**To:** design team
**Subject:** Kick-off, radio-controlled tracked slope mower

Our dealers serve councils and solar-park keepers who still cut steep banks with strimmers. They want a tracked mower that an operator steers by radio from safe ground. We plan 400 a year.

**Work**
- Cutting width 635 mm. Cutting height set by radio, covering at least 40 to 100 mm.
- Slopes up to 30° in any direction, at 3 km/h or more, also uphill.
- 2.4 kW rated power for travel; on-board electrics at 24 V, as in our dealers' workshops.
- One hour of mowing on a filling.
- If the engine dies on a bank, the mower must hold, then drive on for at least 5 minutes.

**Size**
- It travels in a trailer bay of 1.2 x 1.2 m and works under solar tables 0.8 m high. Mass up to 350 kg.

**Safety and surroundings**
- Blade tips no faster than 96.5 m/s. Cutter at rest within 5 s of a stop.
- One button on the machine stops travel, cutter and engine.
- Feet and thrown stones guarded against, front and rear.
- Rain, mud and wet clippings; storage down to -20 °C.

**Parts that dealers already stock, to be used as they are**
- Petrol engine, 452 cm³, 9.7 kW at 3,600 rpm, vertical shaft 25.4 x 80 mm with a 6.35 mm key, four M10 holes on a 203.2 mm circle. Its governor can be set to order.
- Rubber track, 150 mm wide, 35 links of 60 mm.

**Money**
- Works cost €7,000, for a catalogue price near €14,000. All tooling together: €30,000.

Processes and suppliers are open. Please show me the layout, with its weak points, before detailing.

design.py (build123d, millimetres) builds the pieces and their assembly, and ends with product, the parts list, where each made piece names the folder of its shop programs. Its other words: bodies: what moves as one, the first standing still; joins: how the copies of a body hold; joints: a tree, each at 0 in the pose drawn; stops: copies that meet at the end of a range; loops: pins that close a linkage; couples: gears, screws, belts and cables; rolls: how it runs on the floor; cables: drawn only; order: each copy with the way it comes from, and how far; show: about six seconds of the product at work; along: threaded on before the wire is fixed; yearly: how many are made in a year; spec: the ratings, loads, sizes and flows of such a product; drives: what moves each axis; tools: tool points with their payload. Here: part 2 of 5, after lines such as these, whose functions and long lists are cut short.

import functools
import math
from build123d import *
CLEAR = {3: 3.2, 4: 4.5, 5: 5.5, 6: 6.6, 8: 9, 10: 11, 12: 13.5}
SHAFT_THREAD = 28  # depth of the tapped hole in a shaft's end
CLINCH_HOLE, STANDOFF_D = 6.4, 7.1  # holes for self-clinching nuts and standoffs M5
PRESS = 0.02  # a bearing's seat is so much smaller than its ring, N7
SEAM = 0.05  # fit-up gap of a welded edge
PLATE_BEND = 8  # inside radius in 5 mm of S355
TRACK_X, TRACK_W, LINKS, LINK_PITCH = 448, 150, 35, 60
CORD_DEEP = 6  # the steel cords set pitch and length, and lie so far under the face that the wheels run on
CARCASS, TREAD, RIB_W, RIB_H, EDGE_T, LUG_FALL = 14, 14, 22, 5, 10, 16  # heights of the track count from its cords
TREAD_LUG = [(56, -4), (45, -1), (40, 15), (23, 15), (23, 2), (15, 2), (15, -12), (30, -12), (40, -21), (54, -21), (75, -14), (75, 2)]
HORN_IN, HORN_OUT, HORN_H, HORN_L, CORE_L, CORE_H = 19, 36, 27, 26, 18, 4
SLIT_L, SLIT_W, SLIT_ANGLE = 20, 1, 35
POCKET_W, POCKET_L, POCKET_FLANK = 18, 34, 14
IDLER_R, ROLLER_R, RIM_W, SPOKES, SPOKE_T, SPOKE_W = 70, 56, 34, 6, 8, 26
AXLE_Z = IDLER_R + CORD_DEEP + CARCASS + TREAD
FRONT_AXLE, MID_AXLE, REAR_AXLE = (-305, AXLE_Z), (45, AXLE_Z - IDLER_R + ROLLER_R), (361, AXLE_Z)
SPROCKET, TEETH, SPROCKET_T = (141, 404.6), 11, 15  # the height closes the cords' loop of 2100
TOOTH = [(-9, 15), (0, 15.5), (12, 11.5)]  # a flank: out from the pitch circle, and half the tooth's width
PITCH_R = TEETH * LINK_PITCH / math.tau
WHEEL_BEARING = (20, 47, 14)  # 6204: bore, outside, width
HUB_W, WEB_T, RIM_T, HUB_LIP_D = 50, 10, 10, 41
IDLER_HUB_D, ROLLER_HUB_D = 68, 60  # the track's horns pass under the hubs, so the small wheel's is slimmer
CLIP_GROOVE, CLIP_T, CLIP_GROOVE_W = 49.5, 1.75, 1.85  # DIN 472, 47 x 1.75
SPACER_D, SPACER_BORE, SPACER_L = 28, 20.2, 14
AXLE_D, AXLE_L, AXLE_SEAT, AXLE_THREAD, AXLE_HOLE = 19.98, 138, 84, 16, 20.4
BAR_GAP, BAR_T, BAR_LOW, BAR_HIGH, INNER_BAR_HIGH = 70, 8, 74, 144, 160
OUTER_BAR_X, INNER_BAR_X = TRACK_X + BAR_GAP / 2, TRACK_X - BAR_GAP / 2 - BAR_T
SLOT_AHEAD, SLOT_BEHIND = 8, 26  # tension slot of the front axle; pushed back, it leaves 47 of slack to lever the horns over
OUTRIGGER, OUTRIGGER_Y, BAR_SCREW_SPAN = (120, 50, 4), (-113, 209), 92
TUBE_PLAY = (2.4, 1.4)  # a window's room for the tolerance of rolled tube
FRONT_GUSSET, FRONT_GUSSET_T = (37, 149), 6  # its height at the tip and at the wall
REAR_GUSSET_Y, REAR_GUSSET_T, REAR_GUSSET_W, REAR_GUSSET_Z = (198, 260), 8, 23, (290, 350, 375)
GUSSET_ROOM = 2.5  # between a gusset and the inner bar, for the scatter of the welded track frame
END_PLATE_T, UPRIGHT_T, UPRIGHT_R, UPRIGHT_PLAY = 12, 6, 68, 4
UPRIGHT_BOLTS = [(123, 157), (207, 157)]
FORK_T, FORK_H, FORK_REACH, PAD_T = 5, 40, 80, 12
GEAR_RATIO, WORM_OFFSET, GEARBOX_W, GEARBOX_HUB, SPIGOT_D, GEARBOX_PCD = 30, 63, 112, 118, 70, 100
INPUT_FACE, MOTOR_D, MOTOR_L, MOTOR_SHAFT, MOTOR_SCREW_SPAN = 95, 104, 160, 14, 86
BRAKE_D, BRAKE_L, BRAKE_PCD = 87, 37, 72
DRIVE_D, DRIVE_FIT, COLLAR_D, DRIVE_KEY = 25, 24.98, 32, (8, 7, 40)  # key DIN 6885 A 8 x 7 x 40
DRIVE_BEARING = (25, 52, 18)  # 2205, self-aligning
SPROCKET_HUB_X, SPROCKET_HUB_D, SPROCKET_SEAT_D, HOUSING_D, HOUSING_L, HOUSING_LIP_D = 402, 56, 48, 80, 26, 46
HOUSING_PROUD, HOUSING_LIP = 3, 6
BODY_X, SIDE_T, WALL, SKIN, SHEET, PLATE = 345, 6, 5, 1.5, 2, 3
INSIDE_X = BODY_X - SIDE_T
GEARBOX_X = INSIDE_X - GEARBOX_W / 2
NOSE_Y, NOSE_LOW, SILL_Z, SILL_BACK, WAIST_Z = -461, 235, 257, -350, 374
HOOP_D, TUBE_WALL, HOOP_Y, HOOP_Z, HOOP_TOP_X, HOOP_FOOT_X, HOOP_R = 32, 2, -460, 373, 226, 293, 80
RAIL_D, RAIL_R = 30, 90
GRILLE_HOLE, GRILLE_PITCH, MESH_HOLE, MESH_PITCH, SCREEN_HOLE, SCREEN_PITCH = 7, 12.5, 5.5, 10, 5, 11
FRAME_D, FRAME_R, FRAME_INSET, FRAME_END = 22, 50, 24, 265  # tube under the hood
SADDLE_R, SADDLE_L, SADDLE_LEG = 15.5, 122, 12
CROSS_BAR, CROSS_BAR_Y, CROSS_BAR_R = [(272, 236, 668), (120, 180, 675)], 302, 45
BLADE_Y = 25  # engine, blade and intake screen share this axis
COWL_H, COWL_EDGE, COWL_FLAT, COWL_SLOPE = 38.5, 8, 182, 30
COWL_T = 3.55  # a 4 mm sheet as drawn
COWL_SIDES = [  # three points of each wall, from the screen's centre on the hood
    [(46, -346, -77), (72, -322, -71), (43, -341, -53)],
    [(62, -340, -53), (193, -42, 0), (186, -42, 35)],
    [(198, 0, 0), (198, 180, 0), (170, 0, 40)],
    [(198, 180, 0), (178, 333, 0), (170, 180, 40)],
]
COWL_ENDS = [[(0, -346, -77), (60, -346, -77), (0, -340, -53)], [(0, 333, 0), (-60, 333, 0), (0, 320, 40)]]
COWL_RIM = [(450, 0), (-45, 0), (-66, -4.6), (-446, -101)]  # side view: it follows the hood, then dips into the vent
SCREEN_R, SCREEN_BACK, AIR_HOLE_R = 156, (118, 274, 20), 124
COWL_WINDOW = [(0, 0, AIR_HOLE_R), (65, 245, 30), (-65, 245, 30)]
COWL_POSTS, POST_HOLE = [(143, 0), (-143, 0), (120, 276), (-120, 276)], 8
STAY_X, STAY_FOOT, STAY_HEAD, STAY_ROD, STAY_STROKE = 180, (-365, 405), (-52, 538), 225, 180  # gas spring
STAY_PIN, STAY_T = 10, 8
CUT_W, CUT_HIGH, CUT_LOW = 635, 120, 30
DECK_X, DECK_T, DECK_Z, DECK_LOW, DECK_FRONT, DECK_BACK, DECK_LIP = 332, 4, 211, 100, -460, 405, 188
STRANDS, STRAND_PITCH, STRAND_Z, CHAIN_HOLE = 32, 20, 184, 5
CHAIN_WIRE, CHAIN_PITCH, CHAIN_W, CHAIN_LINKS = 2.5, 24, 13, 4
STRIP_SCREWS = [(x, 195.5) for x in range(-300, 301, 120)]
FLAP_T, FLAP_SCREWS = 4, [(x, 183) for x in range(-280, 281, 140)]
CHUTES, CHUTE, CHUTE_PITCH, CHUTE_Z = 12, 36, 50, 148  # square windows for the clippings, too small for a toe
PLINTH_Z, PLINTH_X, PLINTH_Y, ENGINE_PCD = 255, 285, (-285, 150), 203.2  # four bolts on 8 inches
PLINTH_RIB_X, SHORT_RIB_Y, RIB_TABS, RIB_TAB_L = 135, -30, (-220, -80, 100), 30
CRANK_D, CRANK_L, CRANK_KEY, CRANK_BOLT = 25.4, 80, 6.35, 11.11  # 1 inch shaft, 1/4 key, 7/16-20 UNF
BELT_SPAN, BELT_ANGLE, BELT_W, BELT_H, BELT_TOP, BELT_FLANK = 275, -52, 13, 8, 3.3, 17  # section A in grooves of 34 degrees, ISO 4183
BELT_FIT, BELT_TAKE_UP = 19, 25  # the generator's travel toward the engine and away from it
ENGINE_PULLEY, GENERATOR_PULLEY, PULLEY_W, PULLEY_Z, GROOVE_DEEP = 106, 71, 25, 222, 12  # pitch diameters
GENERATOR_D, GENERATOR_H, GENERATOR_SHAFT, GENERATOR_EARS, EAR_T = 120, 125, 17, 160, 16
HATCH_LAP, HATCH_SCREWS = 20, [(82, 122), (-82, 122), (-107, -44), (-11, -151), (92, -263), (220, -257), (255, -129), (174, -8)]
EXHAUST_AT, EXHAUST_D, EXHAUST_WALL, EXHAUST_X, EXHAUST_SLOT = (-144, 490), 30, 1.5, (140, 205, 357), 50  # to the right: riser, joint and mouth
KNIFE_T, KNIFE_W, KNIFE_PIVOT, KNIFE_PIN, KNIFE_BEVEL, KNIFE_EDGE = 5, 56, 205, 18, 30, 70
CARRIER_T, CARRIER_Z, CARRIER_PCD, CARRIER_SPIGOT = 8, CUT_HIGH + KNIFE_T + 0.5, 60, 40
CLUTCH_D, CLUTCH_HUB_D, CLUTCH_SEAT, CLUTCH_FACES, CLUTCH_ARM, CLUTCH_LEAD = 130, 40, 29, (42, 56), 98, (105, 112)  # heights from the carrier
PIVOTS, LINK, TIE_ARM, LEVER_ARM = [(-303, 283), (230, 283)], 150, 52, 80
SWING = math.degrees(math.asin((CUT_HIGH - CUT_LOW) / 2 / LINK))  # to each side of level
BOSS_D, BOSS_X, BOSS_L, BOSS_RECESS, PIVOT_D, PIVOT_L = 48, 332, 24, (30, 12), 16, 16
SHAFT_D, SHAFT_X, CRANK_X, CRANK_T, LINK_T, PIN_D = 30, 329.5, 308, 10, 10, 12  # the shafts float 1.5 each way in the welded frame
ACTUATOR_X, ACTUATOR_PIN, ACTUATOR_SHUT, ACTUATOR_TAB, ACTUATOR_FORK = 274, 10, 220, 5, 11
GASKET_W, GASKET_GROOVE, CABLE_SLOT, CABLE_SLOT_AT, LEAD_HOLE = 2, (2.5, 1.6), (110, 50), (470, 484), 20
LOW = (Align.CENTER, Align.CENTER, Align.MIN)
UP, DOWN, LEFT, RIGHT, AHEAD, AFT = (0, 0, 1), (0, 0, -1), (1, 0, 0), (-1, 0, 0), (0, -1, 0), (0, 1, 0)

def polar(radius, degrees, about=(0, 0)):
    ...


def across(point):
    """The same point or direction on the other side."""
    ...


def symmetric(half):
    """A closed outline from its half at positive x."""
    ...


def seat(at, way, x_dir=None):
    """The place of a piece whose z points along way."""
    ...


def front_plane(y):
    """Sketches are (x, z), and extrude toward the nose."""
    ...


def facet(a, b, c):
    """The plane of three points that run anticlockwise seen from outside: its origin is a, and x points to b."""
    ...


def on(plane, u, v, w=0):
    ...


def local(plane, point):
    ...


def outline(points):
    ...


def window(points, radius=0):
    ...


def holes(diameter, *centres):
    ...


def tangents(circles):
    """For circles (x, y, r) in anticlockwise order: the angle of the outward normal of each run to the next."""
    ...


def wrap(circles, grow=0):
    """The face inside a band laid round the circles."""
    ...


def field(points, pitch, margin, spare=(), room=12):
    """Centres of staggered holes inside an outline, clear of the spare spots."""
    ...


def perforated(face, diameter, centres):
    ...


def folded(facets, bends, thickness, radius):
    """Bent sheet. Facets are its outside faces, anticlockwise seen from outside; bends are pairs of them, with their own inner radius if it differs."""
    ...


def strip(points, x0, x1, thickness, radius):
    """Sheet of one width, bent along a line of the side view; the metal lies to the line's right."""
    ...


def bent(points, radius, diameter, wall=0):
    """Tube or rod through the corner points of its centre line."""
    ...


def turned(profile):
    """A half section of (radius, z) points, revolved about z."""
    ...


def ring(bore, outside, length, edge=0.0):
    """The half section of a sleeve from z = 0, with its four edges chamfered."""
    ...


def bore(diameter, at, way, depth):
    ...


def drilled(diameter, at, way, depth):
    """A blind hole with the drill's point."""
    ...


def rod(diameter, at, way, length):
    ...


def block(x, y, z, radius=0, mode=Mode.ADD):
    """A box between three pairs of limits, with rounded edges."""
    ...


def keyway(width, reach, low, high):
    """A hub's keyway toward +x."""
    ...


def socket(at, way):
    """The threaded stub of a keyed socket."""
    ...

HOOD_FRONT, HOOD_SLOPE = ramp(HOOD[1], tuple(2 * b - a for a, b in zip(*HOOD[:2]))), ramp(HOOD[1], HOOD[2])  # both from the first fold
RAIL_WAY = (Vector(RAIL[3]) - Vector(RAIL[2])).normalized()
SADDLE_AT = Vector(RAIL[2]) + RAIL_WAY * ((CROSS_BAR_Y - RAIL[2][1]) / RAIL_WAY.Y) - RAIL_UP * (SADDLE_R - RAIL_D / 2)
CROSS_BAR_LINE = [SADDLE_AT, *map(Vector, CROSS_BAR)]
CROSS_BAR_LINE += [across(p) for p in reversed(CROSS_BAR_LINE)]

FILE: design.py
def make_saddle():
    with BuildPart() as saddle:
        with BuildSketch():
            Circle(SADDLE_R + SKIN)
            Circle(SADDLE_R, mode=Mode.SUBTRACT)
            split(bisect_by=Plane.XZ, keep=Keep.BOTTOM)
            with Locations((-SADDLE_R, 0)):
                Rectangle(SKIN, SADDLE_LEG, align=(Align.MAX, Align.MAX))  # laps the hood's lip
        extrude(amount=SADDLE_L / 2, both=True)
    return saddle.part


def make_cross_bar():
    with BuildPart() as bar:
        add(bent(CROSS_BAR_LINE, CROSS_BAR_R, RAIL_D, TUBE_WALL))
        for start, way in ((SADDLE_AT - RAIL_WAY * 60, RAIL_WAY), (across(SADDLE_AT - RAIL_WAY * 60), across(RAIL_WAY))):
            bore(2 * (SADDLE_R + SKIN), start, way, 100)  # notched to sit on the saddles
    return bar.part


@functools.cache
def cowl_body(depth):
    """The cowl as a solid, depth under its outside, reaching well below its rim."""
    top, slope, foot = COWL_H - COWL_EDGE, math.radians(COWL_SLOPE), -130
    knee = COWL_FLAT - COWL_EDGE * math.tan(slope / 2)
    with BuildPart() as core:
        with BuildSketch(Plane.XZ) as half:
            outline([(0, foot), (knee + (top - foot) / math.tan(slope), foot), (knee, top), (0, top)])
            fillet(half.vertices().group_by(Axis.Y)[-1].sort_by(Axis.X)[-1], 60)
        revolve(axis=Axis.Z, revolution_arc=-180)
        extrude(core.faces().filter_by(Axis.Y), amount=400, dir=AFT)
        for points in [*COWL_SIDES, *([across(p) for p in reversed(side)] for side in COWL_SIDES), *COWL_ENDS]:
            split(bisect_by=facet(*points).offset(-COWL_EDGE), keep=Keep.BOTTOM)
    return core.part.solid().offset_3d([], COWL_EDGE - depth, kind=Kind.ARC)


def make_cowl():
    with BuildPart() as cowl:
        add(cowl_body(0))
        add(cowl_body(COWL_T), mode=Mode.SUBTRACT)
        with BuildSketch(Plane.YZ):
            outline([*COWL_RIM, (COWL_RIM[-1][0], -200), (COWL_RIM[0][0], -200)])
        extrude(amount=400, both=True, mode=Mode.SUBTRACT)
        with BuildSketch(Plane.XY.offset(COWL_H)):
            add(wrap(COWL_WINDOW))
            with Locations(*COWL_POSTS):
                Circle(POST_HOLE / 2)
        extrude(amount=-2 * COWL_T, mode=Mode.SUBTRACT)
    return cowl.part


def make_intake_screen():
    x, y, r = SCREEN_BACK
    edge = wrap([(0, 0, SCREEN_R), (SCREEN_R - r, 170, r), (x, y, r), (-x, y, r), (r - SCREEN_R, 170, r)])
    points = [tuple(edge.outer_wire().position_at(k / 120))[:2] for k in range(120)]
    with BuildPart() as screen:
        with BuildSketch() as face:
            add(edge)
            holes(STANDOFF_D, *COWL_POSTS)
            holes(11, (0, 0))
        extrude(perforated(face.face(), SCREEN_HOLE, field(points, SCREEN_PITCH, 7, [(0, 0), *COWL_POSTS], 12)), amount=SKIN)
    return screen.part


def make_stay_foot():
    with BuildPart() as foot:
        with BuildSketch():
            add(wrap([(*STAY_FOOT, 13), (SILL_BACK - 71, SILL_Z, 3), (SILL_BACK - 18, SILL_Z, 3)]))
            split(bisect_by=Plane.XZ.offset(-SILL_Z), keep=Keep.BOTTOM)
            holes(8, STAY_FOOT)
        extrude(amount=STAY_T)
    return foot.part


def make_stay_lug():
    (_, along), x, top = local(HOOD_SLOPE, (0, *STAY_HEAD)), STAY_X + 6, -SKIN - FRAME_D
    low = (Vector(0, *STAY_HEAD) - HOOD_SLOPE.origin).dot(HOOD_SLOPE.z_dir) - 20
    arm = [on(HOOD_SLOPE, u, along + v, top) for u, v in ((x, -16), (x + 58, -16), (x + 58, 16), (x, 16))]
    ear = [on(HOOD_SLOPE, x, along + v, w) for v, w in ((-16, top), (16, top), (16, low + 10), (6, low), (-6, low), (-16, low + 10))]
    with BuildPart() as lug:
        add(folded([arm, ear], [(0, 1)], STAY_T, 1.5 * STAY_T))
        bore(8, (x, *STAY_HEAD), LEFT, STAY_T)
    return lug.part


# ---------------------------------------------------------------- running gear

TRACK_WHEELS = [(*FRONT_AXLE, IDLER_R + CORD_DEEP), (*REAR_AXLE, IDLER_R + CORD_DEEP), (*SPROCKET, PITCH_R)]  # the cords' path
TRACK_NORMALS = tangents(TRACK_WHEELS)
BAR_SCREWS = [(y + way * BAR_SCREW_SPAN / 2, AXLE_Z) for y in OUTRIGGER_Y for way in (-1, 1)]
END_PLATE_X = (OUTER_BAR_X - END_PLATE_T, OUTER_BAR_X - UPRIGHT_T - END_PLATE_T)
PAD_Y = OUTRIGGER_Y[0] - OUTRIGGER[0] / 2
HOUSING_X = OUTER_BAR_X + HOUSING_PROUD - HOUSING_L
BEARING_X = HOUSING_X + HOUSING_L - HOUSING_LIP - DRIVE_BEARING[2]
OUTRIGGER_TOP = AXLE_Z + OUTRIGGER[1] / 2
DRIVE_X = (GEARBOX_X - GEARBOX_HUB / 2 + 2, GEARBOX_X + GEARBOX_HUB / 2, SPROCKET_HUB_X, BEARING_X + DRIVE_BEARING[2] - 1)  # inner end, collar from and to, outer end
KEY_X = (GEARBOX_X, (SPROCKET_HUB_X + BEARING_X) / 2)
TOOTH_PHASE = 90


def track_place(links):
    """Where the track's cords lie so many links on from the sprocket's top tooth: x across, y along, z outward."""
    runs = []
    for k, wheel in enumerate(TRACK_WHEELS):
        following = TRACK_WHEELS[(k + 1) % 3]
        runs.append((wheel[2] * math.radians((TRACK_NORMALS[k] - TRACK_NORMALS[k - 1]) % 360), wheel, TRACK_NORMALS[k - 1], True))
        runs.append((math.dist(polar(wheel[2], TRACK_NORMALS[k], wheel), polar(following[2], TRACK_NORMALS[k], following)), wheel, TRACK_NORMALS[k], False))
    loop = sum(run[0] for run in runs)
    way = (sum(run[0] for run in runs[:4]) + PITCH_R * math.radians(TOOTH_PHASE - TRACK_NORMALS[1]) + links * loop / LINKS) % loop
    for length, wheel, normal, curved in runs:
        if way <= length:
            normal += math.degrees(way / wheel[2]) * curved
            return seat((0, *polar(0 if curved else way, normal + 90, polar(wheel[2], normal, wheel))), (0, *polar(1, normal)), RIGHT)
        way -= length


def track_band(inner, outer, width):
    face = Plane.YZ.offset(-width / 2) * Face(wrap(TRACK_WHEELS, outer).outer_wire(), [wrap(TRACK_WHEELS, inner).outer_wire()])
    return Solid.extrude(face, (width, 0, 0))


@functools.cache
def make_track():
    edge, top = TRACK_W / 2, CARCASS + TREAD
    rectangle = lambda x0, x1, length, z: Wire.make_polygon([(x0, -length / 2, z), (x1, -length / 2, z), (x1, length / 2, z), (x0, length / 2, z)])
    core_section = lambda x, length, z: Wire.make_polygon([(x, -length / 2, z), (x, length / 2, z), (x, length / 2 + 3, z + 8), (x, -length / 2 - 3, z + 8)])
    lug = Solid.extrude(Face(Wire.make_polygon([(*p, CARCASS - 5) for p in TREAD_LUG])), (0, 0, TREAD + 5))
    lug = lug.split(facet((edge, 0, CARCASS + 2), (edge, 1, CARCASS + 2), (edge - LUG_FALL, 0, top)), Keep.BOTTOM)
    horn = Solid.make_loft([rectangle(HORN_IN - 0.5, HORN_OUT - 1, HORN_L, 1 - CORD_DEEP), rectangle(HORN_IN + 2, HORN_IN + 8, 8, -HORN_H)], ruled=True)
    horn += Solid.make_loft([core_section(HORN_IN + 8, CORE_L - 4, -CORD_DEEP - CORE_H - 2), core_section(edge - 4, CORE_L / 2, CARCASS - EDGE_T - 2)], ruled=True)  # the core's wing
    pocket = Solid.make_loft([rectangle(-POCKET_W / 2, POCKET_W / 2, POCKET_L - 2 * z * math.tan(math.radians(POCKET_FLANK)), z) for z in (-CORD_DEEP - 5, CARCASS)], ruled=True)
    pocket += [Pos(0, 0, CARCASS + RIB_H / 2) * Rot(0, 0, way * SLIT_ANGLE) * Box(SLIT_W, SLIT_L, RIB_H + 2) for way in (1, -1)]  # the teeth push soil out through the slits
    half = [(HORN_OUT, -CORD_DEEP), (edge, CARCASS - EDGE_T), (edge, CARCASS), (RIB_W / 2, CARCASS), (RIB_W / 2, CARCASS + RIB_H)]
    path = Plane.YZ * wrap(TRACK_WHEELS).outer_wire()
    start, out = path.position_at(0), path.tangent_at(0).cross(Vector(LEFT))
    with BuildPart() as track:
        sweep(Face(Wire.make_polygon([start + Vector(x, 0, 0) + out * z for x, z in symmetric(half)])), path)
        add([track_place(k + shift) * shape for k in range(LINKS) for shift, shape in ((0.25, lug), (0.75, lug.mirror(Plane.YZ)))])
        add(track_band(top + 0.01, top + 2 * TREAD, TRACK_W + 2), mode=Mode.SUBTRACT)  # the tread wraps round the wheels
        add([track_place(k + 0.5) * shape for k in range(LINKS) for shape in (horn, horn.mirror(Plane.YZ))])
        add([track_place(k) * pocket for k in range(LINKS)], mode=Mode.SUBTRACT)  # the sprocket's teeth go in between the cores
    return track.part


def wheel_section(radius, hub_d):
    """Half of a cast wheel's section (radius, z), from the rim to the hub, with draft on the faces that stay as cast."""
    return [(radius, RIM_W / 2 - 1), (radius - 1, RIM_W / 2), (radius - RIM_T + 1, RIM_W / 2), (radius - RIM_T, WEB_T / 2 + 3), (radius - RIM_T - 3, WEB_T / 2),
            (hub_d / 2 + 4, WEB_T / 2), (hub_d / 2 + 1, WEB_T / 2 + 3), (hub_d / 2, HUB_W / 2)]


def spokes(radius, hub_d):
    """Ribs on both sides of a cast wheel's web, with draft."""
    half = [(SPOKE_T / 2 - 1, -SPOKE_W / 2), (SPOKE_T / 2, 0), (SPOKE_T / 2 - 1, SPOKE_W / 2)]
    spoke = Solid.extrude(Face(Wire.make_polygon([(hub_d / 2 - 2, y, z) for y, z in symmetric(half)])), (radius - RIM_T - hub_d / 2 + 4, 0, 0))
    return [Rot(0, 0, (k + 0.5) * 360 / SPOKES) * spoke for k in range(SPOKES)]


def wheel(radius, hub_d):
    seat_r, reach = (WHEEL_BEARING[1] - PRESS) / 2, SPACER_L / 2 + WHEEL_BEARING[2]
    half = wheel_section(radius, hub_d)
    bores = [(seat_r + 0.5, HUB_W / 2), (seat_r, HUB_W / 2 - 0.5), (seat_r, reach + CLIP_GROOVE_W), (CLIP_GROOVE / 2, reach + CLIP_GROOVE_W), (CLIP_GROOVE / 2, reach), (seat_r, reach),
             (seat_r, -reach), (HUB_LIP_D / 2, -reach), (HUB_LIP_D / 2, -HUB_W / 2)]
    with BuildPart() as casting:
        turned([*half, *bores, *((r, -z) for r, z in reversed(half))])
        add(spokes(radius, hub_d))
    return casting.part


def make_idler():
    return wheel(IDLER_R, IDLER_HUB_D)


def make_roller():
    return wheel(ROLLER_R, ROLLER_HUB_D)


def make_axle():
    end, seat_end, r = AXLE_L / 2, AXLE_SEAT / 2, AXLE_THREAD / 2
    half = [(AXLE_D / 2, seat_end - 0.5), (AXLE_D / 2 - 0.5, seat_end), (r, seat_end), (r, end - 1.5), (r - 1.5, end), (0, end)]
    with BuildPart() as axle:
        turned([*half, *((r, -z) for r, z in reversed(half))])
    return axle.part


def make_wheel_spacer():
    with BuildPart() as spacer:
        turned(ring(SPACER_BORE, SPACER_D, SPACER_L, 0.4))
    return spacer.part


def make_fork_spacer():
    with BuildPart() as spacer:
        turned(ring(SPACER_BORE, SPACER_D, SPACER_L - FORK_T, 0.4))
    return spacer.part


def axle_holes():
    holes(AXLE_HOLE, MID_AXLE, REAR_AXLE)
    with Locations((FRONT_AXLE[0] + (SLOT_BEHIND - SLOT_AHEAD) / 2, AXLE_Z)):
        SlotCenterToCenter(SLOT_AHEAD + SLOT_BEHIND, AXLE_HOLE, mode=Mode.SUBTRACT)


def make_outer_bar():
    with BuildPart() as bar:
        with BuildSketch():
            with Locations((FRONT_AXLE[0] - 36, BAR_LOW)):
                RectangleRounded(REAR_AXLE[0] - FRONT_AXLE[0] + 68, BAR_HIGH - BAR_LOW, 30, align=(Align.MIN, Align.MIN))
            with Locations(MID_AXLE):
                Circle(22)
            axle_holes()
            holes(CLEAR[10], *BAR_SCREWS)
        extrude(amount=BAR_T)
    return bar.part


def make_inner_bar():
    width, high, wall = OUTRIGGER
    with BuildPart() as bar:
        with BuildSketch():
            add(wrap([(FRONT_AXLE[0] - SLOT_AHEAD, AXLE_Z, 32), (PAD_Y, AXLE_Z, 42), (OUTRIGGER_Y[1] + width / 2, AXLE_Z, 42), (*REAR_AXLE, 32), *((y, INNER_BAR_HIGH - 42, 42) for y in OUTRIGGER_Y[::-1])]))
            axle_holes()
            with Locations(*((y, OUTRIGGER_TOP + SEAM) for y in OUTRIGGER_Y)):  # the tubes bear on the windows' top edges
                RectangleRounded(width + TUBE_PLAY[0], high + TUBE_PLAY[1], 1.5 * wall, align=(Align.CENTER, Align.MAX), mode=Mode.SUBTRACT)
        extrude(amount=BAR_T)
    return bar.part


def outrigger(length):
    width, high, wall = OUTRIGGER
    with BuildSketch() as section:
        RectangleRounded(width, high, 2 * wall)
        RectangleRounded(width - 2 * wall, high - 2 * wall, wall, mode=Mode.SUBTRACT)
    extrude(section.sketch, amount=length)


def make_front_outrigger():
    with BuildPart() as tube:
        outrigger(END_PLATE_X[0] - BODY_X)
        bore(CLEAR[12], (-OUTRIGGER[0] / 2, 0, TRACK_X - BODY_X), LEFT, 2 * OUTRIGGER[2])  # for the tension screw
    return tube.part


def make_rear_outrigger():
    with BuildPart() as tube:
        outrigger(END_PLATE_X[1] - BODY_X)
    return tube.part


def make_front_gusset():
    tip, (low, high) = END_PLATE_X[0] - 1, FRONT_GUSSET
    with BuildPart() as gusset:
        with BuildSketch():
            outline([(BODY_X, OUTRIGGER_TOP), (tip, OUTRIGGER_TOP), (tip, OUTRIGGER_TOP + low), (BODY_X + 8, OUTRIGGER_TOP + high), (BODY_X, OUTRIGGER_TOP + high)])
            with Locations((INNER_BAR_X + BAR_T / 2, INNER_BAR_HIGH + GUSSET_ROOM)):  # it straddles the inner bar
                RectangleRounded(BAR_T + 2 * GUSSET_ROOM, high, FRONT_GUSSET_T / 2, align=(Align.CENTER, Align.MAX), mode=Mode.SUBTRACT)
        extrude(amount=FRONT_GUSSET_T)
    return gusset.part


def make_rear_gusset():
    foot, neck, (knee, head, top) = INNER_BAR_X - GUSSET_ROOM, BODY_X + REAR_GUSSET_W, REAR_GUSSET_Z
    with BuildPart() as gusset:  # it rises between wall and track to the cross beam
        with BuildSketch():
            outline([(BODY_X, OUTRIGGER_TOP), (foot, OUTRIGGER_TOP), (foot, OUTRIGGER_TOP + 24), (neck, knee), (neck, head), (BODY_X + 10, top), (BODY_X, top)])
        extrude(amount=REAR_GUSSET_T)
    return gusset.part


def make_front_end_plate():
    with BuildPart() as plate:
        with BuildSketch():
            with Locations((OUTRIGGER_Y[0], AXLE_Z)):
                RectangleRounded(OUTRIGGER[0] + 10, OUTRIGGER[1] + 10, 6)
            holes(10, *BAR_SCREWS[:2])
        extrude(amount=END_PLATE_T)
    return plate.part


def make_rear_end_plate():
    with BuildPart() as plate:
        with BuildSketch():
            with Locations((OUTRIGGER_Y[1], AXLE_Z)):
                RectangleRounded(OUTRIGGER[0] + 10, OUTRIGGER[1] + 10, 6)
            for (y, z), lean in zip(UPRIGHT_BOLTS, (40, 0)):
                add(wrap([(y, z, 14), (y + lean, AXLE_Z + 10, 16)]))
            holes(10, *BAR_SCREWS[2:])
            holes(8, *UPRIGHT_BOLTS)
        extrude(amount=END_PLATE_T)
    return plate.part


def make_tension_pad():
    with BuildPart() as pad:
        with BuildSketch():
            RectangleRounded(32, 28, 3)
            holes(12, (0, 0))
        extrude(amount=PAD_T)
    return pad.part


def make_tension_fork():
    half = BAR_GAP / 2
    with BuildPart() as fork:
        add(strip([(-half, -FORK_H / 2), (-half, FORK_REACH), (half, FORK_REACH), (half, -FORK_H / 2)], -FORK_H / 2, FORK_H / 2, FORK_T, FORK_T))
        bore(AXLE_HOLE, (0, -half, 0), AFT, BAR_GAP)
    return fork.part


def make_upright():
    with BuildPart() as upright:
        with BuildSketch():
            outline([(108, BAR_HIGH - 12), (146, BAR_LOW + 4), (275, BAR_LOW + 4), (275, BAR_HIGH - 6), (222, BAR_HIGH - 6), (220, 178), (116, 332), SPROCKET, polar(UPRIGHT_R, 152, SPROCKET), (14, 318), (104, 190)])
            with Locations(SPROCKET):
                Circle(UPRIGHT_R)
            holes(HOUSING_D + 0.3, SPROCKET)
            window([(140, 148), (191, 148), (191, 182), (140, 182)], 4)
            for row, z in enumerate(range(208, 329, 30)):  # lightening holes, two and three to a row
                with Locations((148 - 0.68 * (z - 208), z)):
                    with GridLocations(29, 0, 2 + row % 2, 1):
                        RegularPolygon(10, 6, rotation=30, mode=Mode.SUBTRACT)
            holes(CLEAR[10] + UPRIGHT_PLAY, *BAR_SCREWS[2:])  # it is tightened where the drive shaft puts it
            holes(CLEAR[8] + UPRIGHT_PLAY, *UPRIGHT_BOLTS)
        extrude(amount=UPRIGHT_T)
    return upright.part


def make_bearing_housing():
    seat_r, deep, r, lip = (DRIVE_BEARING[1] - PRESS) / 2, HOUSING_L - HOUSING_LIP, HOUSING_D / 2, HOUSING_LIP_D / 2
    with BuildPart() as housing:  # its seat faces the sprocket, at z = 0
        turned([(seat_r + 1, 0), (r - 1, 0), (r, 1), (r, HOUSING_L - 1), (r - 1, HOUSING_L), (lip, HOUSING_L), (lip, deep), (seat_r, deep), (seat_r, 1)])
    return housing.part


def make_sprocket():
    flanks = [[(math.sqrt((PITCH_R + out) ** 2 - half**2), way * half) for out, half in TOOTH] for way in (1, -1)]
    with BuildSketch() as tooth:
        with BuildLine():
            for flank in flanks:
                ThreePointArc(*flank)
            for end in (0, -1):
                Line(flanks[0][end], flanks[1][end])
        make_face()
    with BuildPart() as sprocket:
        with BuildSketch():
            Circle(PITCH_R - CORD_DEEP - 0.05)
            with PolarLocations(0, TEETH, start_angle=TOOTH_PHASE):
                add(tooth.sketch)
            with PolarLocations(60, 5, start_angle=TOOTH_PHASE):
                Circle(22, mode=Mode.SUBTRACT)
            holes(SPROCKET_SEAT_D + 0.3, (0, 0))
        extrude(amount=SPROCKET_T)
    return sprocket.part


def make_sprocket_hub():
    length, shoulder, r = BEARING_X - SPROCKET_HUB_X, TRACK_X - SPROCKET_T / 2 - SPROCKET_HUB_X, DRIVE_D / 2
    seat_r, nose = SPROCKET_SEAT_D / 2, r + 3  # the nose bears on the inner ring, and the keyway breaks through it
    with BuildPart() as hub:
        turned([(r + 0.5, 0), (SPROCKET_HUB_D / 2 - 1, 0), (SPROCKET_HUB_D / 2, 1), (SPROCKET_HUB_D / 2, shoulder), (seat_r, shoulder), (seat_r, length - 4), (seat_r - 1, length - 3),
                (nose, length - 3), (nose, length), (r + 0.5, length), (r, length - 0.5), (r, 0.5)])
        keyway(DRIVE_KEY[0], r + 3.3, 0, length)
    return hub.part


def make_drive_shaft():
    inner, first, last, outer = (x - DRIVE_X[0] for x in DRIVE_X)
    r = DRIVE_FIT / 2
    with BuildPart() as shaft:
        turned([(0, inner), (r - 1, inner), (r, inner + 1), (r, first), (COLLAR_D / 2, first), (COLLAR_D / 2, last), (r, last), (r, outer - 1), (r - 1, outer), (0, outer)])
        drilled(8, (0, 0, inner), UP, SHAFT_THREAD)
        drilled(8, (0, 0, outer), DOWN, SHAFT_THREAD)
        with BuildSketch(Plane.YZ.offset(DRIVE_D / 2 - 4)):
            with Locations(*((0, x - DRIVE_X[0]) for x in KEY_X)):
                SlotOverall(DRIVE_KEY[2], DRIVE_KEY[0], rotation=90)
        extrude(amount=5, mode=Mode.SUBTRACT)
    return shaft.part


# The worm gearbox: x along its output, the worm above, the motor's flange toward +y.
MOTOR_SCREWS = [(u * MOTOR_SCREW_SPAN / 2, v * MOTOR_SCREW_SPAN / 2) for u in (-1, 1) for v in (-1, 1)]
GEARBOX_TAPS = [((side * GEARBOX_W / 2, *polar(GEARBOX_PCD / 2, angle)), (-side, 0, 0)) for side in (1, -1) for angle in range(45, 360, 90)]
BRAKE_SCREWS = [polar(BRAKE_PCD / 2, angle) for angle in (90, 210, 330)]


def make_gearbox_housing():
    body = GEARBOX_W / 2 - 4
    with BuildPart() as housing:
        block((-body, body), (-72, 72), (-72, WORM_OFFSET + 39), 12)
        for z in range(-54, 91, 16):  # cooling ribs
            block((-body + 14, body - 14), (-73, -67), (z, z + 8), mode=Mode.SUBTRACT)
        rod(GEARBOX_PCD + 22, (-GEARBOX_W / 2, 0, 0), LEFT, GEARBOX_W)
        rod(SPIGOT_D, (-GEARBOX_HUB / 2 + 0.5, 0, 0), LEFT, GEARBOX_HUB - 1)
        rod(66, (0, 60, WORM_OFFSET), AFT, INPUT_FACE - 60)
        block((-MOTOR_D / 2, MOTOR_D / 2), (INPUT_FACE - 12, INPUT_FACE), (WORM_OFFSET - MOTOR_D / 2, WORM_OFFSET + MOTOR_D / 2))
        bore(45.1, (-GEARBOX_HUB / 2, 0, 0), LEFT, GEARBOX_HUB)
        bore(98, (-14.1, 0, 0), LEFT, 28.2)
        bore(30.1, (0, -60.1, WORM_OFFSET), AFT, 150.2)
        bore(24, (0, 60, WORM_OFFSET), AFT, INPUT_FACE)
        bore(60.1, (0, INPUT_FACE, WORM_OFFSET), AHEAD, 3)  # centres the motor
        for at, way in GEARBOX_TAPS:
            bore(10, at, way, 20)
        for x, z in MOTOR_SCREWS:
            bore(6, (x, INPUT_FACE, WORM_OFFSET + z), AHEAD, 12)
    return housing.part


def make_worm_wheel():
    with BuildPart() as worm_wheel:  # z along its bore
        Cylinder(22.5, GEARBOX_HUB)
        Cylinder(WORM_OFFSET - 15.5, 28)
        Cylinder(DRIVE_D / 2, GEARBOX_HUB, mode=Mode.SUBTRACT)
        keyway(DRIVE_KEY[0], DRIVE_D / 2 + 3.3, -GEARBOX_HUB, GEARBOX_HUB)
    return worm_wheel.part


def make_worm():
    with BuildPart() as worm:  # this and the motor's pieces: z aft from the gearbox's flange
        rod(30, (0, 0, -5), DOWN, 150)
        bore(MOTOR_SHAFT, (0, 0, -5), DOWN, 30)
        keyway(5, MOTOR_SHAFT / 2 + 2.3, -35, -5)
    return worm.part


def make_motor_stator():
    with BuildPart() as stator:
        with BuildSketch():
            RectangleRounded(MOTOR_D, MOTOR_D, 6)
            holes(CLEAR[6], *MOTOR_SCREWS)
        extrude(amount=10)
        rod(60, (0, 0, 0), DOWN, 2.5)
        Cylinder(MOTOR_D / 2 - 5, MOTOR_L, align=LOW)
        with BuildSketch(Plane.XY.offset(22)):
            with PolarLocations(MOTOR_D / 2 - 3.2, 24):
                Rectangle(6, 3)  # cooling fins
        extrude(amount=MOTOR_L - 44)
        bore(MOTOR_SHAFT + 0.1, (0, 0, -3), UP, MOTOR_L + 3)
        bore(57, (0, 0, 29.9), UP, 100.2)
        for spot in BRAKE_SCREWS:
            bore(4, (*spot, MOTOR_L), DOWN, 12)
    return stator.part


def make_motor_rotor():
    with BuildPart() as rotor:
        rod(MOTOR_SHAFT, (0, 0, -33), UP, MOTOR_L + 53)
        rod(56, (0, 0, 30), UP, 100)
        for low in (-30, MOTOR_L + 1):  # the keys come fitted
            block((0, MOTOR_SHAFT / 2 + 2), (-2.5, 2.5), (low, low + 17))
    return rotor.part


def make_brake_body():
    with BuildPart() as brake:  # coil, springs and armature plate in a can that seals on the motor
        turned([(BRAKE_PCD / 2 - 4, 0), (BRAKE_D / 2, 0), (BRAKE_D / 2, BRAKE_L - 1), (BRAKE_D / 2 - 1, BRAKE_L), (0, BRAKE_L), (0, 24), (12.5, 24), (12.5, 6), (BRAKE_PCD / 2 - 4, 6)])
        for spot in BRAKE_SCREWS:
            bore(4.3, (*spot, 0), UP, BRAKE_L)
    return brake.part


def make_brake_disc():
    with BuildPart() as disc:
        Cylinder(BRAKE_PCD / 2 - 5, 6, align=LOW)
        Cylinder(12, 18, align=LOW)
        bore(MOTOR_SHAFT, (0, 0, 0), UP, 18)
        keyway(5, MOTOR_SHAFT / 2 + 2.3, 0, 18)
    return disc.part


# ---------------------------------------------------------------- lift

LINK_PINS = [polar(LINK, SWING, pivot) for pivot in PIVOTS]
TIE_PINS = [polar(TIE_ARM, SWING - 90, pivot) for pivot in PIVOTS]
LEVER_PIN = polar(LEVER_ARM, SWING + 90, PIVOTS[0])
STROKE = 2 * LEVER_ARM * math.sin(math.radians(SWING))
ACTUATOR_EYE = (LEVER_PIN[0] + ACTUATOR_SHUT + 1 + STROKE, LEVER_PIN[1])
ACTUATOR_SOCKET = ((-46, 0, 18), DOWN)
LUG_X, TIE_X = CRANK_X - 1.5 - CRANK_T, CRANK_X + CRANK_T + 1.5  # a bush's flange and 0.5 of play lie beside each crank


def make_pivot_boss():
    r, seat_r, (recess, deep) = BOSS_D / 2, PIVOT_D / 2 + 1, BOSS_RECESS
    with BuildPart() as boss:
        turned([(seat_r + 0.5, 0), (r - 1, 0), (r, 1), (r, BOSS_L - 2), (r - 2, BOSS_L), (recess / 2, BOSS_L), (recess / 2, BOSS_L - deep), (seat_r, BOSS_L - deep), (seat_r, 0.5)])
    return boss.part


def make_lift_shaft():
    r = SHAFT_D / 2
    with BuildPart() as shaft:
        turned([(0, -SHAFT_X), (r - 1, -SHAFT_X), (r, 1 - SHAFT_X), (r, SHAFT_X - 1), (r - 1, SHAFT_X), (0, SHAFT_X)])
        drilled(12, (0, 0, SHAFT_X), DOWN, SHAFT_THREAD)
        drilled(12, (0, 0, -SHAFT_X), UP, SHAFT_THREAD)
    return shaft.part


def make_lift_crank():
    with BuildPart() as crank:
        with BuildSketch():
            add(wrap([(0, 0, 27), (LINK, 0, 17)]))
            add(wrap([(0, 0, 27), (0, -TIE_ARM, 17)]))
            holes(SHAFT_D + 0.3, (0, 0))
            holes(10, (LINK, 0))
            holes(PIN_D + 2, (0, -TIE_ARM))
        extrude(amount=CRANK_T)
    return crank.part


def make_lift_lever():
    with BuildPart() as lever:
        with BuildSketch():
            add(wrap([(0, 0, 27), (0, LEVER_ARM, 13)]))
            holes(SHAFT_D + 0.3, (0, 0))
            holes(ACTUATOR_PIN + 0.2, (0, LEVER_ARM))
        extrude(amount=ACTUATOR_TAB)
    return lever.part


def make_tie_rod():
    span = PIVOTS[1][0] - PIVOTS[0][0]
    with BuildPart() as tie:
        with BuildSketch():
            add(wrap([(0, 0, 15), (span, 0, 15)]))
            holes(10, (0, 0), (span, 0))
        extrude(amount=LINK_T)
    return tie.part


def make_deck_lug():
    high = LINK_PINS[0][1] - DECK_Z
    with BuildPart() as lug:
        with BuildSketch():
            add(wrap([(0, 0, 17), (-45, -high, 3), (20, -high, 3)]))
            split(bisect_by=Plane.XZ.offset(high), keep=Keep.BOTTOM)
            holes(PIN_D + 2, (0, 0))
        extrude(amount=CRANK_T)
    return lug.part

def make_actuator_bracket():
    (y, z), x = ACTUATOR_EYE, ACTUATOR_X + ACTUATOR_TAB / 2
    low, front, back = z - 28, y - 28, y + 70
    tongue = [(x, back - 16, low), (x, back - 16, low + 20), (x, y + 12, z + 12), (x, y - 6, z + 12), (x, y - 12, z + 6), (x, y - 12, low)]
    shelf = [(x, back, low), (x, front, low), (INSIDE_X, front, low), (INSIDE_X, back, low)]
    flange = lambda y: [(x + 16, y, low), (x + 16, y, low - 32), (INSIDE_X, y, low - 32), (INSIDE_X, y, low)]
    with BuildPart() as bracket:  # a channel, so that the actuator's push doesn't twist it
        add(folded([shelf, tongue, flange(front), flange(back)[::-1]], [(0, 1), (0, 2), (0, 3)], ACTUATOR_TAB, PLATE_BEND))
        bore(ACTUATOR_PIN + 0.2, (x, y, z), RIGHT, ACTUATOR_TAB)
    return bracket.part


def actuator_eye(z):
    bore(ACTUATOR_PIN + 0.2, (0, -20, z), AFT, 40)


def make_actuator_case():
    with BuildPart() as case:  # from the rear eye: the rod points to +z, the motor lies at -x
        with BuildSketch(Plane.XY.offset(18)):
            with Locations((-23, 0)):
                SlotCenterToCenter(46, 52)
        extrude(amount=45)
        fillet(case.edges().filter_by(Plane.XY), 2.5)
        block((-14, 14), (-14, 14), (0, 19))
        rod(28, (0, -14, 0), AFT, 28)
        rod(38, (0, 0, 63), UP, ACTUATOR_SHUT - 101)
        rod(41, (0, 0, ACTUATOR_SHUT - 52), UP, 14)  # end cap with the wiper
        rod(42, (-46, 0, 63), UP, 92)
        socket(*ACTUATOR_SOCKET)
        bore(25.2, (0, 0, 61), UP, ACTUATOR_SHUT)
        block((-15, 15), (-ACTUATOR_FORK / 2, ACTUATOR_FORK / 2), (-15, 15), mode=Mode.SUBTRACT)
        actuator_eye(0)
    return case.part


def make_actuator_rod():
    with BuildPart() as push_rod:  # it only rests on the screw's nut, so a hump can lift the deck as far as its highest cut
        rod(25, (0, 0, 63), UP, ACTUATOR_SHUT - 63 + 12)
        block((-15, 15), (-ACTUATOR_FORK / 2, ACTUATOR_FORK / 2), (ACTUATOR_SHUT - 24, ACTUATOR_SHUT + 15), mode=Mode.SUBTRACT)
        actuator_eye(ACTUATOR_SHUT)
    return push_rod.part


# ---------------------------------------------------------------- deck, cutter, engine and generator

GENERATOR_AT = polar(BELT_SPAN, BELT_ANGLE, (0, BLADE_Y))
ENGINE_BOLTS = [polar(ENGINE_PCD / 2, angle) for angle in range(45, 360, 90)]
GENERATOR_BOLTS = [polar(GENERATOR_EARS / 2, BELT_ANGLE + angle, GENERATOR_AT) for angle in (90, -90)]
STRAND_X = [(k - (STRANDS - 1) / 2) * STRAND_PITCH for k in range(STRANDS)]
CARRIER_BOLTS = [(0, CARRIER_PCD / 2), (0, -CARRIER_PCD / 2)]
KNIFE_L = math.sqrt((CUT_W / 2) ** 2 - (KNIFE_W / 2) ** 2) - KNIFE_PIVOT
CLUTCH_Z = CARRIER_Z + CARRIER_T
CLUTCH_L, ARM_Z = PULLEY_Z - CLUTCH_Z, DECK_Z - DECK_T - CLUTCH_Z
BELT_Z = PULLEY_Z + PULLEY_W / 2
HATCH = [(0, BLADE_Y, 117), (*GENERATOR_BOLTS[1], 16), (*polar(BELT_TAKE_UP, BELT_ANGLE, GENERATOR_AT), 48), (*GENERATOR_BOLTS[0], 16)]
RIB_FRONTS = {-PLINTH_RIB_X: PLINTH_Y[0] + WALL + SEAM, PLINTH_RIB_X: SHORT_RIB_Y}  # the left rib stops short of the belt
JACK_REACH = BELT_SPAN - BELT_FIT - GENERATOR_D / 2  # from the crankshaft to the outer face of the jack screw's pad
ENGINE_SOCKET, PUMP_INLET = ((176, 15, 230), AFT), (-178, 45, 270)


def make_deck():
    x, front, back, gap = DECK_X, DECK_FRONT, DECK_BACK, 2 * DECK_T + 1
    top = [(-x, front, DECK_Z), (x, front, DECK_Z), (x, back, DECK_Z), (-x, back, DECK_Z)]
    end = lambda y, low: [(u, y, z) for u, z in symmetric([(x - gap, DECK_Z), (x - gap, DECK_Z - gap), (x - DECK_T - 0.5, DECK_Z - gap), (x - DECK_T - 0.5, low)])]
    side = [(x, y, z) for y, z in ((front + gap, DECK_Z), (front + gap, DECK_Z - gap), (front, DECK_Z - gap), (front, DECK_LOW), (back, DECK_LOW), (back, DECK_Z - gap), (back - gap, DECK_Z - gap), (back - gap, DECK_Z))]
    with BuildPart() as deck:  # the rear wall ends 20 under the knives, as the sides do
        add(folded([top, end(front, DECK_LIP)[::-1], end(back, DECK_LOW), side, [across(p) for p in reversed(side)]], [(0, k) for k in range(1, 5)], DECK_T, DECK_T))
        fillet(deck.edges().filter_by(Axis.X).group_by(Axis.Z)[0].group_by(Axis.Y)[0], 42)
        with BuildSketch(front_plane(back)):
            with Locations((0, CHUTE_Z)):
                with GridLocations(CHUTE_PITCH, 0, CHUTES, 1):
                    RectangleRounded(CHUTE, CHUTE, 6)
        extrude(amount=DECK_T, mode=Mode.SUBTRACT)
        with BuildSketch(Plane.XY.offset(DECK_Z)):  # belt, pulleys and the engine's bolts are reached through the hatch
            add(wrap(HATCH))
            with Locations(*HATCH_SCREWS):
                Circle(CLINCH_HOLE / 2)
            with Locations(*((u, y) for u, first in RIB_FRONTS.items() for y in RIB_TABS if y > first)):  # the ribs' tabs are welded here from below
                Rectangle(WALL + 0.6, RIB_TAB_L + 0.6)
        extrude(amount=-DECK_T, mode=Mode.SUBTRACT)
        for x, z in STRIP_SCREWS:
            bore(CLEAR[6], (x, front, z), AFT, DECK_T)
        for x, z in FLAP_SCREWS:
            bore(CLEAR[6], (x, back, z), AHEAD, DECK_T)
    return deck.part


def make_belt_hatch():
    with BuildPart() as hatch:
        with BuildSketch():
            add(wrap(HATCH, HATCH_LAP))
            holes(CLUTCH_D + 6, (0, BLADE_Y))
            with Locations((-CLUTCH_ARM, BLADE_Y)):
                SlotCenterToCenter(5, CLEAR[5], mode=Mode.SUBTRACT)  # holds the clutch's torque arm
            holes(CLEAR[5], *HATCH_SCREWS)
        extrude(amount=PLATE)
    return hatch.part


def make_exhaust_pipe():
    with BuildPart() as pipe:  # leads the silencer's gas out through the right grille
        turned(ring(EXHAUST_D - 2 * EXHAUST_WALL, EXHAUST_D, EXHAUST_X[2] - EXHAUST_X[1]))
    return pipe.part


def make_exhaust_clamp():
    with BuildPart() as clamp:  # a sleeve over the butt joint
        Cylinder(EXHAUST_D / 2 + 2, 50)
        for z in (-14, 14):
            block((EXHAUST_D / 2, EXHAUST_D / 2 + 14), (-6, 6), (z - 7, z + 7))
            rod(6, (EXHAUST_D / 2 + 8, -14, z), AFT, 28)
        Cylinder(EXHAUST_D / 2, 50, mode=Mode.SUBTRACT)
    return clamp.part


def make_plinth():
    x, (front, back), gap, slide = PLINTH_X, PLINTH_Y, 2 * WALL + 1, BELT_FIT + BELT_TAKE_UP
    top = [(-x, front, PLINTH_Z), (x, front, PLINTH_Z), (x, back, PLINTH_Z), (-x, back, PLINTH_Z)]
    leg = lambda a, b: [(*a, PLINTH_Z), (*a, DECK_Z), (*b, DECK_Z), (*b, PLINTH_Z)]
    legs = [leg((gap - x, front), (x - gap, front)), leg((x, front + gap), (x, back - gap)), leg((x - gap, back), (gap - x, back)), leg((-x, back - gap), (-x, front + gap))]
    middle = lambda spot: polar((BELT_TAKE_UP - BELT_FIT) / 2, BELT_ANGLE, spot)
    with BuildPart() as plinth:  # with the deck and two ribs it makes a box, which first bends at 63 Hz, a third over the engine's speed
        add(folded([top, *legs], [(0, k) for k in range(1, 5)], WALL, WALL))
        with BuildSketch(Plane.XY.offset(PLINTH_Z)):
            with Locations((0, BLADE_Y)):
                Circle(60)  # takes the engine's spigot
                with Locations(*ENGINE_BOLTS):
                    Circle(CLEAR[10] / 2)
            with Locations(CLUTCH_LEAD):
                Circle(LEAD_HOLE / 2)
            with Locations(middle(GENERATOR_AT)):
                SlotCenterToCenter(slide, 84, rotation=BELT_ANGLE)
            with Locations(*map(middle, GENERATOR_BOLTS)):
                SlotCenterToCenter(slide + 6, CLEAR[10], rotation=BELT_ANGLE)  # the bolts' square necks slide here
        extrude(amount=-WALL, mode=Mode.SUBTRACT)
    return plinth.part


def plinth_rib(front):
    back, top, corner = PLINTH_Y[1] - WALL - SEAM, PLINTH_Z - WALL, WALL + 1
    with BuildPart() as rib:
        with BuildSketch():
            outline([(front, DECK_Z), (back, DECK_Z), (back, top - corner), (back - corner, top), (front + corner, top), (front, top - corner)])
            with Locations(*((y, DECK_Z) for y in RIB_TABS if y > front)):
                Rectangle(RIB_TAB_L, 2 * DECK_T - 1)
        extrude(amount=WALL)
    return rib.part


def make_long_rib():
    return plinth_rib(RIB_FRONTS[-PLINTH_RIB_X])


def make_short_rib():
    return plinth_rib(RIB_FRONTS[PLINTH_RIB_X])


def make_chain_strip():
    with BuildPart() as chain_strip:
        with BuildSketch():
            with Locations((0, STRAND_Z - 5.5)):
                RectangleRounded(2 * DECK_X - 18, 25, 2, align=(Align.CENTER, Align.MIN))
            holes(CHAIN_HOLE, *((x, STRAND_Z) for x in STRAND_X))
            holes(CLEAR[6], *STRIP_SCREWS)
        extrude(amount=SHEET)
    return chain_strip.part


@functools.cache
def make_chain():
    r = (CHAIN_W - CHAIN_WIRE) / 2
    side = (CHAIN_PITCH + CHAIN_WIRE) / 2 - r
    with BuildPart() as link:
        with BuildLine(Plane.XZ):
            Line((-r, 0), (-r, side))
            ThreePointArc((-r, side), (0, side + r), (r, side))
            Line((r, side), (r, -side))
            ThreePointArc((r, -side), (0, -side - r), (-r, -side))
            Line((-r, -side), (-r, 0))
        with BuildSketch():
            with Locations((-r, 0)):
                Circle(CHAIN_WIRE / 2)
        sweep()
    return Part([Location((0, 0, -CHAIN_PITCH / 2 - k * (CHAIN_PITCH - 0.02)), (0, 0, 90 * (k % 2))) * link.part.solid() for k in range(CHAIN_LINKS)])


def flap_sketch(low):
    with Locations((0, low)):
        RectangleRounded(2 * DECK_X - 20, FLAP_SCREWS[0][1] + 13 - low, 3, align=(Align.CENTER, Align.MIN))
    holes(CLEAR[6], *FLAP_SCREWS)


def make_flap():
    with BuildPart() as flap:  # hangs over the rear wall's windows, and lets the clippings out downward
        with BuildSketch():
            flap_sketch(DECK_LOW)
        extrude(amount=FLAP_T)
    return flap.part


def make_flap_strip():
    with BuildPart() as flap_strip:
        with BuildSketch():
            flap_sketch(FLAP_SCREWS[0][1] - 13)
        extrude(amount=PLATE)
    return flap_strip.part


def groove(pitch_d):
    """A pulley's V groove as (radius, z) points, from the low flank's rim to the high one's."""
    rim, mid, lean = pitch_d / 2 + BELT_TOP, PULLEY_W / 2, math.tan(math.radians(BELT_FLANK))
    top, root = BELT_W / 2, BELT_W / 2 - GROOVE_DEEP * lean
    return [(rim, mid - top), (rim - GROOVE_DEEP, mid - root), (rim - GROOVE_DEEP, mid + root), (rim, mid + top)]


def pulley(pitch_d, bore_d, key, key_deep):
    section = ring(bore_d, pitch_d + 2 * BELT_TOP, PULLEY_W, 0.5)
    with BuildPart() as sheave:
        turned([*section[:3], *groove(pitch_d), *section[3:]])
        keyway(key, bore_d / 2 + key_deep, 0, PULLEY_W)
    return sheave.part


def make_engine_pulley():
    return pulley(ENGINE_PULLEY, CRANK_D, CRANK_KEY, 3)


def make_generator_pulley():
    return pulley(GENERATOR_PULLEY, GENERATOR_SHAFT, 5, 2.3)


def make_belt():
    path = wrap([(0, 0, ENGINE_PULLEY / 2), (BELT_SPAN, 0, GENERATOR_PULLEY / 2)]).outer_wire()
    start, low = path.position_at(0), BELT_W / 2 - BELT_H * math.tan(math.radians(BELT_FLANK))
    out = path.tangent_at(0).cross(Vector(UP))
    section = Face(Wire.make_polygon([start + out * u + Vector(0, 0, z) for u, z in ((BELT_TOP, -BELT_W / 2), (BELT_TOP, BELT_W / 2), (BELT_TOP - BELT_H, low), (BELT_TOP - BELT_H, -low))]))
    with BuildPart() as belt:
        sweep(section, path)
    return belt.part


def make_clutch_hub():
    r, body, (low, high), end = CRANK_D / 2, CLUTCH_HUB_D / 2, CLUTCH_FACES, PLINTH_Z - CRANK_L - CLUTCH_Z - 2
    with BuildPart() as hub:  # keyed and bolted to the crankshaft, with the magnet's pole face
        turned([(5.75, CLUTCH_SEAT), (body, CLUTCH_SEAT), (body, low), (CLUTCH_D / 2, low), (CLUTCH_D / 2, high), (body, high), (body, CLUTCH_L), (r + 0.5, CLUTCH_L), (r, CLUTCH_L - 0.5), (r, end), (5.75, end)])
        keyway(CRANK_KEY, r + 3, end, CLUTCH_L)
    return hub.part


def make_clutch_field():
    with BuildPart() as coil:  # on its own bearing, with a springy torque arm; the brake's pads are left out
        with Locations((0, 0, CLUTCH_FACES[1] + 0.5)):
            Cylinder(CLUTCH_D / 2, CLUTCH_L - CLUTCH_FACES[1] - 3, align=LOW)
        block((-CLUTCH_ARM - 10, 0), (-10, 10), (ARM_Z, ARM_Z + 2))
        rod(12, (-CLUTCH_ARM, 0, ARM_Z), UP, 7)
        bore(5, (-CLUTCH_ARM, 0, ARM_Z), UP, 7)
        bore(CLUTCH_HUB_D + 0.1, (0, 0, 0), UP, CLUTCH_L)
    return coil.part


def make_clutch_output():
    low, flange, spigot, inner = CLUTCH_FACES[0], CARRIER_PCD / 2 + 10, CARRIER_SPIGOT / 2, CLUTCH_HUB_D / 2 + 0.05
    with BuildPart() as output:  # the armature: it stands engaged, and turns with the hub
        turned([(16, -5), (spigot - 0.5, -5), (spigot, -4.5), (spigot, 0), (flange, 0), (flange, low - 14), (CLUTCH_D / 2, low - 14), (CLUTCH_D / 2, low), (inner, low), (inner, CLUTCH_SEAT - 1), (16, CLUTCH_SEAT - 1)])
        for spot in CARRIER_BOLTS:
            bore(8, (*spot, 0), UP, 16)
    return output.part


def make_blade_carrier():
    with BuildPart() as carrier:
        with BuildSketch():
            add(wrap([(0, 0, 45), (KNIFE_PIVOT, 0, 26)]))
            mirror(about=Plane.YZ)
            holes(CARRIER_SPIGOT + 0.3, (0, 0))
            holes(CLEAR[8], *CARRIER_BOLTS)
            holes(12.2, (KNIFE_PIVOT, 0), (-KNIFE_PIVOT, 0))
        extrude(amount=CARRIER_T)
    return carrier.part


def make_knife():
    half = KNIFE_W / 2
    with BuildPart() as knife:  # the edge leads at -y
        with BuildSketch():
            Circle(half)
            Rectangle(KNIFE_L, KNIFE_W, align=(Align.MIN, Align.CENTER))
            holes(KNIFE_PIN + 0.3, (0, 0))
        extrude(amount=KNIFE_T)
        with BuildSketch(Plane.YZ.offset(KNIFE_L - KNIFE_EDGE)):
            outline([(-half, 0), (KNIFE_T / math.tan(math.radians(KNIFE_BEVEL)) - half, KNIFE_T), (-half, KNIFE_T)])
        extrude(amount=KNIFE_EDGE, mode=Mode.SUBTRACT)
    return knife.part


def make_engine_block():
    with BuildPart() as engine:  # from its mounting face on the crankshaft; the cylinder points ahead
        turned([(0, -4), (59.8, -4), (59.8, 0), (116, 0), (125, 60), (129, 62), (129, 74), (125, 76), (120, 195), (0, 195)])
        block((-48, 48), (-240, -100), (80, 176), 10)
        for y in range(-228, -125, 12):  # cooling fins
            block((-68, 68), (y, y + 4), (62, 194))
        block((-62, 62), (-262, -234), (68, 188), 8)  # head
        block((-50, 50), (-288, -250), (82, 174), 14)  # rocker cover
        rod(70, (-122, 72, 70), UP, 125)  # starter motor
        rod(36, (-165, 45, 100), UP, 60)  # its solenoid
        rod(68, (100, 40, 45), LEFT, 85)  # oil filter
        rod(22, (70, 112, 70), UP, 120)  # oil filler and dipstick
        block((60, 112), (-232, -190), (150, 195), 6)  # carburettor with its throttle servo
        rod(30, (-55, -248, 125), RIGHT, 30)  # exhaust port
        bore(30.1, (0, 0, -4), UP, 164)
        bore(41, (0, 0, 39.9), UP, 40.2)
        for spot in ENGINE_BOLTS:
            bore(10, (*spot, 0), UP, 25)
    return engine.part


def make_engine_shroud():
    with BuildPart() as shroud:
        turned([(0, 195), (165, 195), (165, 262), (150, 285), (116, 292), (110, 322), (95, 330), (0, 330)])
        block((-78, 125), (-245, -90), (195, 252), 16)  # over the cylinder, with the air cleaner
        block((150, 186), (-35, 15), (210, 250), 3)  # relays for starter and ignition
        socket(*ENGINE_SOCKET)
        block((-192, -140), (-20, 25), (250, 285), 5)  # fuel pump
        rod(8, PUMP_INLET, AHEAD, 22)
        with BuildSketch(Plane.XY.offset(330)):
            with PolarLocations(62, 18):
                SlotOverall(52, 7)  # fan screen
        extrude(amount=-6, mode=Mode.SUBTRACT)
    return shroud.part


def make_silencer():
    y, z = EXHAUST_AT[0] - BLADE_Y, EXHAUST_AT[1] - PLINTH_Z
    with BuildPart() as silencer:  # with its heat shield, and a spark arrester in the riser
        block((-200, -85), (-272, -135), (70, 180), 14)
        for slot in range(-250, -200, 18):
            block((-180, -105), (slot, slot + 7), (177, 181), mode=Mode.SUBTRACT)
        rod(44, (-EXHAUST_X[0], y, 170), UP, z - 148)
        rod(EXHAUST_D, (-EXHAUST_X[0], y, z), RIGHT, EXHAUST_X[1] - EXHAUST_X[0])
        bore(EXHAUST_D - 2 * EXHAUST_WALL, (-EXHAUST_X[0], y, z), RIGHT, EXHAUST_X[1])
    return silencer.part


def make_crankshaft():
    shoulder = PULLEY_Z + PULLEY_W - PLINTH_Z
    with BuildPart() as crank:
        turned([(0, -CRANK_L), (CRANK_D / 2 - 1, -CRANK_L), (CRANK_D / 2 - 0.01, 1 - CRANK_L), (CRANK_D / 2 - 0.01, shoulder), (15, shoulder), (15, 40), (20, 40), (20, 80), (15, 80), (15, 158), (0, 158)])
        block((0, CRANK_D / 2 + 2.7), (-CRANK_KEY / 2, CRANK_KEY / 2), (4 - CRANK_L, shoulder - 4))  # the key comes fitted
        bore(CRANK_BOLT, (0, 0, -CRANK_L), UP, 28)
    return crank.part
